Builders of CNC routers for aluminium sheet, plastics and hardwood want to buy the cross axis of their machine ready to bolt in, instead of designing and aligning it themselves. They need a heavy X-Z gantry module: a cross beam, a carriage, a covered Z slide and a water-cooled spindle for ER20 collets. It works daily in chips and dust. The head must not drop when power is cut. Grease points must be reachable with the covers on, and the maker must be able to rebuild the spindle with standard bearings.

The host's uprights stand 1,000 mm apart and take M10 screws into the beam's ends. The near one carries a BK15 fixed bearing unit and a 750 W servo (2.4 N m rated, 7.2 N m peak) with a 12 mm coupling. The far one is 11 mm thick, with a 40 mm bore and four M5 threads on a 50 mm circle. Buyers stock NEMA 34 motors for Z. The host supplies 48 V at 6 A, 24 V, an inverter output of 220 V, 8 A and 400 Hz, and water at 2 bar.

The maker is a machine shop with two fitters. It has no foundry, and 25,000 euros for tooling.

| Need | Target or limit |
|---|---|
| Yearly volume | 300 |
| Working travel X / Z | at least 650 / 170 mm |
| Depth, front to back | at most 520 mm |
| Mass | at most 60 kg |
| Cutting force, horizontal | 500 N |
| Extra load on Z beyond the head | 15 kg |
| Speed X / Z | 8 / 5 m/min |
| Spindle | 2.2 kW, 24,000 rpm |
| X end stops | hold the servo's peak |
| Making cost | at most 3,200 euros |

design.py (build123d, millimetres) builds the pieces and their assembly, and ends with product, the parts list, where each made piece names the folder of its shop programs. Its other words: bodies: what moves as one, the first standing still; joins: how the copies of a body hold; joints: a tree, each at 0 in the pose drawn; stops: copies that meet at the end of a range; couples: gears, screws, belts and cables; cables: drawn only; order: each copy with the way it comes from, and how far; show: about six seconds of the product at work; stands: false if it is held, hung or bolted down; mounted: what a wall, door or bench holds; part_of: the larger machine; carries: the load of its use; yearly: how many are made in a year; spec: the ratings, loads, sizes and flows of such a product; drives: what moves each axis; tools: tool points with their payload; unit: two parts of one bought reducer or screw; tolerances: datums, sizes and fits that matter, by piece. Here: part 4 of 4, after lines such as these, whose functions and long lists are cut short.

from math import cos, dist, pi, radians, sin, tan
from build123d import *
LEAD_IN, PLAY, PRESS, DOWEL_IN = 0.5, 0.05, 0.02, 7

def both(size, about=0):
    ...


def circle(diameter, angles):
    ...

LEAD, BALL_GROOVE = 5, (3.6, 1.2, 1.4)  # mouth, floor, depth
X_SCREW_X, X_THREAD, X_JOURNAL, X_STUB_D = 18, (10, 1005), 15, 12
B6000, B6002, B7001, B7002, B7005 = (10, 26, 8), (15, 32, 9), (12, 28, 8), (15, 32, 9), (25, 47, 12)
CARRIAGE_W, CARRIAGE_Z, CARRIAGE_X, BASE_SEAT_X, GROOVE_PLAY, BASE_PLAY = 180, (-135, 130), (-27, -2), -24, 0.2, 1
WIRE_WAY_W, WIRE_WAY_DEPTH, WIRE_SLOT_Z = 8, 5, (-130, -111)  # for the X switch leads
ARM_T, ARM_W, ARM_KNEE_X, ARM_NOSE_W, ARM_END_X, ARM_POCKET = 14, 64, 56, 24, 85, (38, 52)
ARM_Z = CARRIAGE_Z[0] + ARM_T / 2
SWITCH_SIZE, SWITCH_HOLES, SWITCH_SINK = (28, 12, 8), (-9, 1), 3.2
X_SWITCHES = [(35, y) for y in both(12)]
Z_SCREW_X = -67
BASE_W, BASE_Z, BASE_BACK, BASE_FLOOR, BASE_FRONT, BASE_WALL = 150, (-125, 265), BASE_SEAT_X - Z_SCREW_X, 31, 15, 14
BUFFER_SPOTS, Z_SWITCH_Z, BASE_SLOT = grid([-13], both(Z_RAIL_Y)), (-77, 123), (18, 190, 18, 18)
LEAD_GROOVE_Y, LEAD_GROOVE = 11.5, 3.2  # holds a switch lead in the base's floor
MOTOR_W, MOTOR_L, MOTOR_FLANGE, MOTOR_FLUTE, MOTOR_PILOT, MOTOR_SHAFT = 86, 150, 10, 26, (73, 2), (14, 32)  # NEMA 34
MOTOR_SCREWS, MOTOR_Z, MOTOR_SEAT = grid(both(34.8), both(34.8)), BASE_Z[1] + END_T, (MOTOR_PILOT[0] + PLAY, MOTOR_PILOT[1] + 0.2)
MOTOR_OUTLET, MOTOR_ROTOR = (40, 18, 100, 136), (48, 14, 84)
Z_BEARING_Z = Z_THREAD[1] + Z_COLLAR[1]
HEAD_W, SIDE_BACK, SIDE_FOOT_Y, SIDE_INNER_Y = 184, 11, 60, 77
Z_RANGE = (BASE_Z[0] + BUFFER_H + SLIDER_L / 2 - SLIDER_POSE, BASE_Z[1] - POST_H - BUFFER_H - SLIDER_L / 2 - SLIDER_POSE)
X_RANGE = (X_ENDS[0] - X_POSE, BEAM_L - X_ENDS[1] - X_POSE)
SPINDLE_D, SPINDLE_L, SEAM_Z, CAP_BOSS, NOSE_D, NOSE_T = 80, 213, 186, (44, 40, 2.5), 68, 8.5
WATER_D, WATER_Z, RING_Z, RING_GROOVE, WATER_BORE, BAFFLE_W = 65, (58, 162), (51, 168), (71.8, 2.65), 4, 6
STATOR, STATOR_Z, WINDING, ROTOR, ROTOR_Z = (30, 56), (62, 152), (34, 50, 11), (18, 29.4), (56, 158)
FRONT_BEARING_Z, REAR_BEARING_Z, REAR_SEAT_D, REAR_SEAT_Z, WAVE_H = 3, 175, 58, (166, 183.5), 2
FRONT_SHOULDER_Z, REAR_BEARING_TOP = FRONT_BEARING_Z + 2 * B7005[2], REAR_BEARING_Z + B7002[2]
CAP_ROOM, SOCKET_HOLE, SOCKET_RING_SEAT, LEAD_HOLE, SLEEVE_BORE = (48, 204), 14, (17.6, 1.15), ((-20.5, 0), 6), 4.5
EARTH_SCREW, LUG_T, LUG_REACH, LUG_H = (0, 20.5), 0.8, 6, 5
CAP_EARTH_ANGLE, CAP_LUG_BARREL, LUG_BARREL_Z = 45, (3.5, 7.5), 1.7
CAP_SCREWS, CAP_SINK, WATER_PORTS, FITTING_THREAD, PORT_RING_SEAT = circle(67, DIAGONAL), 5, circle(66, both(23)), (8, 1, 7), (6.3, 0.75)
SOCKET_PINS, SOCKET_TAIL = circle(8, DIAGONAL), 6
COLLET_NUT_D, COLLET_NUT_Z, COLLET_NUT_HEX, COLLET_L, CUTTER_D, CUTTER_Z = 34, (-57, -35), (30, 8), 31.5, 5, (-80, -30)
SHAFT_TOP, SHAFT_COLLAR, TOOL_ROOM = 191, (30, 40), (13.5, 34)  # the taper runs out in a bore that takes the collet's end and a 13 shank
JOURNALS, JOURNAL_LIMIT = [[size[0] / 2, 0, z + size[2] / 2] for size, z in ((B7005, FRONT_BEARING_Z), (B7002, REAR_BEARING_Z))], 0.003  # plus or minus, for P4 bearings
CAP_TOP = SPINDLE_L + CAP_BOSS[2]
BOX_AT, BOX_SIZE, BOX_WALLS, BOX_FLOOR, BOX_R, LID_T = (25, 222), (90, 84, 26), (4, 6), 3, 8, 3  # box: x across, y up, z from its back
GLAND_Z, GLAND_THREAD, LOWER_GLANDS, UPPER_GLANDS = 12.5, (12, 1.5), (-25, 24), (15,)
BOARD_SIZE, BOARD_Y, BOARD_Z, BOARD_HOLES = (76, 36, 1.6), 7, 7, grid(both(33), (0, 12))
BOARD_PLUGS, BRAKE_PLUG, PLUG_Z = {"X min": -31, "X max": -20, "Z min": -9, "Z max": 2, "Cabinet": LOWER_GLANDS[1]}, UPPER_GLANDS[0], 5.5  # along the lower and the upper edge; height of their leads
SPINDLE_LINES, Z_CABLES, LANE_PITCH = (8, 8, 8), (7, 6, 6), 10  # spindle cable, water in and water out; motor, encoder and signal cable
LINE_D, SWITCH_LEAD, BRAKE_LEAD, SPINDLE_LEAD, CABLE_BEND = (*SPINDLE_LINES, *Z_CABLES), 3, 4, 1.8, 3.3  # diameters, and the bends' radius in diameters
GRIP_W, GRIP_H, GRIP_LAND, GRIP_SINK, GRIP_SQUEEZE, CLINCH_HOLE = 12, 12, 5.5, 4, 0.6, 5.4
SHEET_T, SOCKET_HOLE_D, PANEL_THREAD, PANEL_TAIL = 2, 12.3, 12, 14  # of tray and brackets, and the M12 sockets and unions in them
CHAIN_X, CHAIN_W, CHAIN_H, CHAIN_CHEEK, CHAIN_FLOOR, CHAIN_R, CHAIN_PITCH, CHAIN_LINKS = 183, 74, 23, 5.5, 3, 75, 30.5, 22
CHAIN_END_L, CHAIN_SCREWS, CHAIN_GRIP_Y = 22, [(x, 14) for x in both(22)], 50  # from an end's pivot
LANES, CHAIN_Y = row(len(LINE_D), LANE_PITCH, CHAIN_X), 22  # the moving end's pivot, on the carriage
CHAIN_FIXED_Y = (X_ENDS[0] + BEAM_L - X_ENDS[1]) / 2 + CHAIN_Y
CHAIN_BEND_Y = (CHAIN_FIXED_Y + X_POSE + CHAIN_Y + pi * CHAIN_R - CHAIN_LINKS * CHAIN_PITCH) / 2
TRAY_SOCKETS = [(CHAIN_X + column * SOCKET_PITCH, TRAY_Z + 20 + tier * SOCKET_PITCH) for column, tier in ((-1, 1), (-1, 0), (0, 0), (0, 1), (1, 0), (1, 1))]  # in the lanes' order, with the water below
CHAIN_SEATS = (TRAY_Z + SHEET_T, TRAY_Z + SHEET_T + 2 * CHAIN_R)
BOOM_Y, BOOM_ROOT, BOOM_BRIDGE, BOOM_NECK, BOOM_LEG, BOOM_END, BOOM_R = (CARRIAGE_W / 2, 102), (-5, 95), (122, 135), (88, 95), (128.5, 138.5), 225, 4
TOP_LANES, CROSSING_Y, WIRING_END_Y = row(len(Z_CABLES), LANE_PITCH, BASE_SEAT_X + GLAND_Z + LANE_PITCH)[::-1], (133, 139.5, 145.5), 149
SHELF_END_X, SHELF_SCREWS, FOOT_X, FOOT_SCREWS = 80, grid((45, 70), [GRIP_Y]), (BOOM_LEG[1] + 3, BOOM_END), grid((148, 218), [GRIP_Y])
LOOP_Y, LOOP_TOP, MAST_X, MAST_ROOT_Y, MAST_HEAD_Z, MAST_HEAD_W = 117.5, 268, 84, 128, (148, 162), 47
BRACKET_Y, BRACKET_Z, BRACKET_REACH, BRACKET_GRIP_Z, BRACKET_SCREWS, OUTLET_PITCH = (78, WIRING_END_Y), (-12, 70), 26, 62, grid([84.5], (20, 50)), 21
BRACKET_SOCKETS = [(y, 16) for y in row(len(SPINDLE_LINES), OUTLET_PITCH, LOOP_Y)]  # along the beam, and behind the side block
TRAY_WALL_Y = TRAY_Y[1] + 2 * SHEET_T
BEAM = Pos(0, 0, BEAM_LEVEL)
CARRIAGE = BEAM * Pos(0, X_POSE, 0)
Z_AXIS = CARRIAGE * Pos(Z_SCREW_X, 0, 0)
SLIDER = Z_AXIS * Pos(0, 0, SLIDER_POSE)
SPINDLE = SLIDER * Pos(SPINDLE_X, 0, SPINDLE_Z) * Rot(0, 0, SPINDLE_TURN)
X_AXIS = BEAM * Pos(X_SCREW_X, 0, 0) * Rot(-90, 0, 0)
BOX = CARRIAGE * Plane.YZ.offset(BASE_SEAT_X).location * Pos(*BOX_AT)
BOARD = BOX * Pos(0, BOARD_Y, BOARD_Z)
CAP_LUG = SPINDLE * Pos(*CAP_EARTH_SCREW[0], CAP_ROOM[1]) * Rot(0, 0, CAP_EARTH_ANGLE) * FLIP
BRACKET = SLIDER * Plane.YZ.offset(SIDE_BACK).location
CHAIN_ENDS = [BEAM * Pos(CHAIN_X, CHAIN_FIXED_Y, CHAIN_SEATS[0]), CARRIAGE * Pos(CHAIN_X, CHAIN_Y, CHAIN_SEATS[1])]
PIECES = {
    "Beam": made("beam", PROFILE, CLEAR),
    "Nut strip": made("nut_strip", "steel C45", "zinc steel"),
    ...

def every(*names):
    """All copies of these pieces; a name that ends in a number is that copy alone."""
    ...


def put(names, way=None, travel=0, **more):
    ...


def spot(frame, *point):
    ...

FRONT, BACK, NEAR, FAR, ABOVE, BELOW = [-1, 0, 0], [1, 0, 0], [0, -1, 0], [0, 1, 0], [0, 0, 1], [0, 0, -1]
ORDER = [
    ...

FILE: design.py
    put("Cable grip, Chain grip", ABOVE, 20), put("Tray grip screw, Foot grip screw, Top grip screw", ABOVE, 25), put("Loop grip-1", BACK, 20), put("Mast grip screw", BACK, 25),
]

BODIES = {
    "beam": every("Beam"),
    "X screw": every("X ball screw", "X locknut", "X bearing inner ring", "X circlip"),
    "carriage": every(
        "Carriage plate", "X block", "X nipple", "X ball nut", "X nut housing", "X nut screw", "Grease pipe", "X nut nipple", "X block screw", "X housing screw", "Striker arm", "Arm screw", "X buffer",
        "X limit switch", "X switch screw", "Base dowel", "Housing dowel", "Z base", "Base screw", "Z rail", "Z rail screw", "Z limit switch", "Z switch screw", "Post stud", "Buffer post",
        "Z top plate", "Z bottom plate", "Top plate screw", "Bottom plate screw", "Top buffer", "Bottom buffer", "Z bearing housing", "Bearing housing screw", "Z bearing cap",
        "Bearing cap screw", "Lip seal", "Z thrust bearing outer ring", "Z foot bearing outer ring", "Z motor", "Motor screw", "Z cover", "Upper cover screw",
        "Lower cover screw", "Junction box", "Box screw", "Junction board", "Board screw", "Cable gland", "Box lid", "Lid screw", "Cable boom", "Boom screw",
        "Boom shelf", "Mast nut", "Shelf screw", "Cable grip", "Top grip screw", "Loop grip-1", "Mast grip screw", "Foot plate", "Foot nut", "Foot screw",
        "Chain moving end", "Chain screw-3", "Chain screw-4", "Chain grip-2", "Foot grip screw"),
    "Z screw": every("Z ball screw", "Z thrust bearing inner ring", "Z foot bearing inner ring", "Z collar", "Z locknut", "Set screw", "Z circlip", "Screw hub", "Coupling spider",
                     "Motor hub", "Hub screw", "Z motor rotor"),
    "slider": every(
        "Z slider", "Z block", "Z nipple", "Z ball nut", "Z nut housing", "Z nut screw", "Z block screw", "Z housing screw", "Side block", "Wing dowel", "Wing screw", "Plate dowel", "Clamp dowel", "Spindle plate",
        "Plate screw", "Spindle clamp", "Clamp foot screw", "Pinch screw", "Spindle shell", "Water jacket", "Baffle", "Jacket O-ring", "Port O-ring", "Spindle stator",
        "Front bearing seat", "Seat screw", "Nose cover", "Nose screw", "Rear bearing seat", "Earth screw", "Wave spring", "Spindle cap", "Cap screw", "Spindle socket",
        "Socket screw", "Socket O-ring", "Lead sleeve", "Earth lug", "Hose fitting", "Front bearing outer ring", "Rear bearing outer ring", "Cap dowel", "Lead guard", "Guard screw",
        "Cap earth lug", "Cap earth screw", "Z nut nipple", "Line bracket", "Bracket screw", "Bracket nut", "Loop grip-2", "Bracket grip screw", "Power outlet", "Bracket union", "Outlet nut"),
    "spindle": every("Spindle shaft", "Spindle rotor", "Balance ring", "Front bearing inner ring", "Rear bearing inner ring", "Front locknut", "Rear locknut", "Collet", "Collet nut", "Cutter"),
}

JOINS = [
    *([tape, rail, "glue"] for tape, rail in zip(every("Rail tape"), every("X rail"))),
    *([pin, "Carriage plate-1", "press"] for pin in every("Base dowel")),
    *([pin, "X nut housing-1", "press"] for pin in every("Housing dowel")),
    *([pin, stop, "press"] for pin, stop in zip(every("Stop dowel"), every("X stop"))),
    *([pin, f"Side block-{k // 2 + 1}", "press"] for k, pin in enumerate(every("Wing dowel"))),
    *([pin, side, "press"] for pin, side in zip(every("Plate dowel"), every("Side block"))),
    ["Clamp dowel-1", "Spindle plate-1", "press"], ["Cap dowel-1", "Water jacket-1", "press"],
    ["Baffle-1", "Water jacket-1", "glue"],  # with epoxy, so that it stays in its keyway while the shell slides over
    ["X circlip-1", "X ball screw-1", "snap"], ["Z circlip-1", "Z ball screw-1", "snap"],
    *([nut, f"{sheet}-1", "press"] for name, sheet in (("Clinch nut", "Cable tray"), ("Foot nut", "Foot plate"), ("Mast nut", "Boom shelf"), ("Bracket nut", "Line bracket"))
      for nut in every(name)),
    ["Lip seal-1", "Z bearing cap-1", "press"], ["Lip seal-2", "Z bearing housing-1", "press"], ["Lead sleeve-1", "Rear bearing seat-1", "press"],
    ["Screw hub-1", "Z ball screw-1", "clamp"], ["Motor hub-1", "Z motor rotor-1", "clamp"], ["Spindle clamp-1", "Spindle shell-1", "clamp"],
    ["Collet-1", "Cutter-1", "clamp"],  # no screw crosses its slits: the collet nut drives it into the shaft's taper
    # these are shrunk together, with the outer piece hot
    ["Spindle stator-1", "Water jacket-1", "press"], ["Rear bearing seat-1", "Water jacket-1", "press"], ["Spindle rotor-1", "Spindle shaft-1", "press"],
    ["Front bearing seat-1", "Spindle shell-1", "press"], *([ring, "Spindle shaft-1", "press"] for ring in every("Balance ring")),
]


def run(body, frame, *corners):
    """Corners (x, y, z) of a cable's way on one body; a fourth number is the radius of the bend there."""
    return [(body, (frame * Pos(*corner[:3])).position, *corner[3:]) for corner in corners]


def cable(d, *runs, finish="black rubber"):
    """Straight from corner to corner, with an arc at each; a point is its body, its place and the way that the cable runs."""
    corners, points = sum(runs, []), []
    ways = [(b[1] - a[1]).normalized() for a, b in zip(corners, corners[1:])]
    for (body, corner, *radius), come, go in zip(corners, [ways[0], *ways], [*ways, ways[-1]]):
        half, r = radians(come.get_angle(go)) / 2, radius[0] if radius else CABLE_BEND * d
        if half < 0.02:
            points.append((body, corner, go))
        else:
            middle = corner + (go - come).normalized() * (r / cos(half) - r)
            arc = [(body, corner - come * r * tan(half), come), (body, middle, (come + go).normalized()), (body, corner + go * r * tan(half), go)]
            points += arc[(arc[0][1] - points[-1][1]).length < PLAY :]
    return {"d": d, "finish": finish, "through": [[body, *([round(v, 3) for v in vector] for vector in pair)] for body, *pair in points]}


def plug(name):
    return run("carriage", BOARD, (BOARD_PLUGS[name], -BOARD_SIZE[1] / 2, PLUG_Z))


def outlet(x, drop):
    """Down out of the motor's outlet."""
    return run("carriage", Z_AXIS, *((x, (MOTOR_W + MOTOR_OUTLET[1]) / 2, MOTOR_Z + MOTOR_OUTLET[2] - z) for z in (0, drop)))


def chain_way(x):
    """From the moving end round the bend to the fixed end."""
    half = CHAIN_H / 2
    lower, upper = (seat + half for seat in CHAIN_SEATS)
    return [*run("carriage", CARRIAGE, (x, CHAIN_Y - half, upper)),
            *run("beam", BEAM, (x, CHAIN_BEND_Y - CHAIN_R, upper, CHAIN_R), (x, CHAIN_BEND_Y - CHAIN_R, lower, CHAIN_R), (x, CHAIN_FIXED_Y - half, lower))]


def trailing(k, y):
    """Into its lane at y on the foot plate, through grip, chain and grip, and up to its socket."""
    x, r, (socket_x, socket_z), tail = LANES[k] - CHAIN_X, LINE_D[k] / 2, TRAY_SOCKETS[k], TRAY_WALL_Y - PANEL_TAIL
    dip = [(x, CHAIN_END_L - 3, CHAIN_H / 2), (x, CHAIN_GRIP_Y - GRIP_W, r)]
    return [*run("carriage", CHAIN_ENDS[1], (x, y - CHAIN_Y, r), *dip[::-1]), *chain_way(LANES[k]),
            *run("beam", CHAIN_ENDS[0], *dip, (x, CHAIN_GRIP_Y + 18, r)), *run("beam", BEAM, (socket_x, tail - 14, socket_z), (socket_x, tail, socket_z))]


def z_cable(k, y):
    """Down at y into the top grip, along the shelf, down behind the beam and into the chain."""
    x, r, across = TOP_LANES[k], Z_CABLES[k] / 2, CROSSING_Y[k]
    shelf, foot = BOOM_BRIDGE[1] + SHEET_T + r, CHAIN_SEATS[1] + r
    corners = (x, y, shelf), (x, across, shelf), (SHELF_END_X + 12, across, shelf), (FOOT_X[0] + 7, across, foot)
    return [*run("carriage", CARRIAGE, *corners), *trailing(len(SPINDLE_LINES) + k, across)]


def spindle_line(k, finish):
    """Up from the bracket's ledge through its grip, over the loop that takes up the Z travel, down through the mast's grip and into the chain."""
    d, (socket_y, socket_x) = SPINDLE_LINES[k], BRACKET_SOCKETS[k]
    y, tail, front, back = LOOP_Y + (k - 1) * d, BRACKET_Z[0] + SHEET_T + PANEL_TAIL, Z_SCREW_X + SIDE_BACK + SHEET_T + d / 2, MAST_X + SHEET_T + d / 2
    rise = (socket_y, tail, socket_x), (socket_y, tail + 14, socket_x), (y, BRACKET_GRIP_Z - 20, SHEET_T + d / 2), (y, BRACKET_GRIP_Z + GRIP_W / 2, SHEET_T + d / 2)
    loop = run("slider", CARRIAGE, *((x, y, LOOP_TOP, (back - front) / 2) for x in (front, back)))
    return cable(d, run("slider", BRACKET, *rise), loop, run("carriage", CARRIAGE, (back, y, MAST_HEAD_Z[1]), (back, y, BOOM_BRIDGE[0])), trailing(k, y), finish=finish)


def x_switch_lead(k, name):
    """Out of the striker arm, through the carriage plate, up its groove and through a gland."""
    (x, y), side, z, groove_x = X_SWITCHES[k], both(1.6)[k], ARM_Z + (ARM_T - SWITCH_SIZE[2]) / 2, BASE_SEAT_X + WIRE_WAY_DEPTH / 2
    start, low, u = x - SWITCH_SIZE[0] / 2, -BOX_SIZE[1] / 2, LOWER_GLANDS[0] + side
    way = run("carriage", CARRIAGE, (start, y, z), (start - 5, y, z), (CARRIAGE_X[1] + 4, side, z), (groove_x, side, z), (groove_x, side, CARRIAGE_Z[1] + 4))
    return cable(SWITCH_LEAD, way, run("carriage", BOX, (u, low - 27, GLAND_Z), (u, low + 12, GLAND_Z), (BOARD_PLUGS[name], low + 26, BOARD_Z + PLUG_Z)), plug(name))


def z_switch_lead(k, name, *way):
    """Up the base's floor, and through its slot into the box."""
    x, z, slot_z = BASE_FLOOR - SWITCH_SIZE[2] / 2, Z_SWITCH_Z[k] + SWITCH_SIZE[0] / 2, BASE_SLOT[1] + 3
    corners = [(x, 0, z), (x, 0, z + 6), *way, (*way[-1][:2], slot_z), (BASE_BACK + BOARD_Z + PLUG_Z, BOX_AT[0] + BOARD_PLUGS[name], slot_z)]
    return cable(SWITCH_LEAD, run("carriage", Z_AXIS, *corners), plug(name))


def spindle_lead(pin, level, end, lowest, finish):
    """From a pin of the socket, over the shaft's end and down."""
    return cable(SPINDLE_LEAD, run("slider", SPINDLE, (*pin, CAP_TOP - SOCKET_TAIL), (*pin, level), (*end, level), (*end, lowest)), finish=finish)


GROOVE_X, WINDING_TOP = BASE_FLOOR + LEAD_GROOVE / 2, STATOR_Z[1] + WINDING[2]
PHASE_ENDS = [(LEAD_HOLE[0][0] + u, v) for u, v in circle(2.2, (120, 240, 0))]

# Supply rails, all from the host's cabinet, where the controller, drives, inverter and stop relay stand:
#   48 V, 4.5 A a phase closed-loop stepper drive -> motor socket -> 4 x 1 mm2, screened -> Z motor
#   5 V, 0.1 A          the same drive's encoder input -> encoder socket -> 3 twisted pairs, screened -> Z encoder
#   24 V, 0.5 A         I/O supply -> signal socket -> 8 x 0.25 mm2 -> junction board, with its fuse. The board feeds the four limit switches,
#                       whose PNP outputs go to four controller inputs, and takes the drive's brake output (24 V, 0.25 A) to the Z brake, past a diode.
#   220 V, 8 A, 400 Hz  inverter -> power socket -> 4 x 1 mm2, screened -> power outlet on the slider -> spindle socket -> U, V and W, 1 mm2, to the stator.
#                       The inverter fuses and limits it. Pin 4 is earth, with a lead to a toothed lug in the cap and one to a toothed lug on the rear bearing seat;
#                       bare shrink fits and the jacket's bare end faces bond stator, front seat and shell to that.
#   water, 2 bar        the host's cooler -> tray unions -> two hoses 8 x 5 -> bracket unions on the slider -> the spindle's hose fittings
# The spindle is shipped unplugged: its short lead and hoses from the line bracket, which never flex, come in the box, with the lead made up and its earth tested.
# The host's two-channel stop button opens the contactors of the drives and the inverter, and drops the brake output, so that Z is held.
CABLES = [
    *(cable(CHAIN_CHEEK, chain_way(x), finish="black plastic") for x in both((CHAIN_W - CHAIN_CHEEK) / 2, CHAIN_X)),
    *(spindle_line(k, finish) for k, finish in enumerate(("orange rubber", "blue plastic", "blue plastic"))),
    cable(Z_CABLES[0], outlet(0, 20), run("carriage", CARRIAGE, (-40, 82, 305), (TOP_LANES[0], 92, 250)), z_cable(0, 60)),
    cable(Z_CABLES[1], outlet(-12, 20), run("carriage", CARRIAGE, (-52, 86, 300), (TOP_LANES[1], 94, 245)), z_cable(1, 64)),
    cable(Z_CABLES[2], plug("Cabinet"), z_cable(2, BOX_AT[0] + LOWER_GLANDS[1])),
    cable(BRAKE_LEAD, outlet(12, 12), run("carriage", BOX, (UPPER_GLANDS[0], BOX_SIZE[1] / 2 + 35, GLAND_Z)), run("carriage", BOARD, (BRAKE_PLUG, BOARD_SIZE[1] / 2, PLUG_Z))),
    x_switch_lead(0, "X min"), x_switch_lead(1, "X max"),
    z_switch_lead(0, "Z min", (BASE_FLOOR - 3, LEAD_GROOVE_Y, -35), (BASE_FLOOR - 3, LEAD_GROOVE_Y, -25), (GROOVE_X, LEAD_GROOVE_Y, -5)),
    z_switch_lead(1, "Z max", (BASE_FLOOR - 3, BASE_SLOT[0] + 3, BASE_SLOT[1] - 18)),
    *(spindle_lead(pin, level, end, WINDING_TOP, f"{colour} rubber") for pin, level, end, colour in zip(SOCKET_PINS[1:], (198, 198, 195), PHASE_ENDS, ("brown", "black", "grey"))),
    spindle_lead(SOCKET_PINS[0], 198, (LUG_REACH, EARTH_SCREW[1]), REAR_SEAT_Z[1] + LUG_H, "green rubber"),
    cable(SPINDLE_LEAD, run("slider", SPINDLE, *((*SOCKET_PINS[0], z) for z in (CAP_TOP - SOCKET_TAIL, CAP_ROOM[1] - LUG_BARREL_Z))),
          run("slider", CAP_LUG, (-CAP_LUG_BARREL[1], 0, LUG_BARREL_Z)), finish="green rubber"),
]

product = {
    "name": "X-Z gantry module for a CNC router",
    "yearly": 300,
    "part_of": "CNC gantry router",
    "stands": False,
    "mounted": ["Beam-1", "X support-1"],
    "pieces": PIECES,
    "bodies": BODIES,
    "joins": JOINS,
    "joints": [
        {"name": "x", "type": "slide", "on": "beam", "moves": "carriage", "at": spot(CARRIAGE, X_SCREW_X, 0, 0), "axis": FAR, "range": list(X_RANGE)},
        # the module has this screw's floating bearing only: the host's fixed pair holds the near end and takes the thrust
        {"name": "x screw", "type": "hinge", "on": "beam", "moves": "X screw", "at": spot(X_AXIS, 0, 0, X_THREAD[1]), "axis": FAR},
        {"name": "z", "type": "slide", "on": "carriage", "moves": "slider", "at": spot(SLIDER, 0, 0, 0), "axis": ABOVE, "range": list(Z_RANGE)},
        {"name": "z screw", "type": "hinge", "on": "carriage", "moves": "Z screw", "at": spot(Z_AXIS, 0, 0, Z_BEARING_Z), "axis": ABOVE},
        {"name": "spindle", "type": "hinge", "on": "slider", "moves": "spindle", "at": spot(SPINDLE, 0, 0, FRONT_SHOULDER_Z), "axis": BELOW},
    ],
    "stops": [
        {"joint": "x", "at": X_RANGE[0], "between": ["X buffer-1", "X stop-1"]}, {"joint": "x", "at": X_RANGE[1], "between": ["X buffer-2", "X stop-2"]},
        {"joint": "z", "at": Z_RANGE[0], "between": ["Z slider-1", "Bottom buffer-1"]}, {"joint": "z", "at": Z_RANGE[1], "between": ["Z slider-1", "Top buffer-1"]},
    ],
    "couples": [
        {"follows": "x screw", "drive": "x", "ratio": -360 / LEAD, "between": ["X ball screw-1", "X ball nut-1"], "unit": True},
        {"follows": "z screw", "drive": "z", "ratio": -360 / LEAD, "between": ["Z ball screw-1", "Z ball nut-1"], "unit": True},
    ],
    # Z, with its drive set to 4.5 of the motor's 6 A: 1.5 N m at 1000 rpm and 3.4 N m at rest, through a 5 mm lead at 90 %. X is a bare axis: the host's motor turns its stub.
    "drives": [
        {"joint": "z", "by": ["Z motor-1", "Z motor rotor-1"], "rated": 1700, "peak": 3800, "speed": 83, "brake": True},
        {"joint": "spindle", "by": ["Spindle stator-1", "Spindle rotor-1"], "rated": 0.87, "peak": 1.3, "speed": 144000},
    ],
    "tools": [{"on": "Collet nut-1", "at": spot(SPINDLE, 0, 0, CUTTER_Z[0]), "payload_kg": 15}],  # what the Z slide lifts beyond this head; it would hang on the spindle plate
    "carries": [{"on": ["Collet nut-1"], "newtons": 500, "way": BACK}],  # the cutting force
    "tolerances": {"Spindle shaft": {"datums": [[(B7005[0] + SHAFT_COLLAR[0]) / 4, 0, FRONT_SHOULDER_Z], JOURNALS[0]],
                                     "features": [{"at": journal, "size": list(both(JOURNAL_LIMIT))} for journal in JOURNALS]}},
    "cables": CABLES,
    "order": ORDER,
    "show": [
        {"move": {"z": 120, "spindle": 360}, "seconds": 0.8},
        {"move": {"x": -80, "spindle": 1080}, "seconds": 0.8},
        {"move": {"z": 0, "spindle": 1800}, "seconds": 1},
        {"move": {"x": 450, "spindle": 3600}, "seconds": 2, "steady": True},
        {"move": {"z": 80, "spindle": 4320}, "seconds": 0.7},
        {"move": {"x": 0, "z": 0, "spindle": 5040}, "seconds": 1},
    ],
    "spec": {
        "grams": 47300,
        "volts": 220,
        "watts": 2200,
        "mates": [["Beam-1", "M10"], ["X support-1", "PCD 50"], ["Z top plate-1", "NEMA 34"], ["Spindle shaft-1", "M25x1.5"]],
        # water with a corrosion inhibitor; it wets only fittings, cap, jacket, baffle, shell and O-rings
        "flows": [{"of": "water", "bar": 2, "bore": WATER_BORE, **{end: spot(SPINDLE, *port, SPINDLE_L + 15) for end, port in zip(("in", "out"), WATER_PORTS)}}],
    },
}
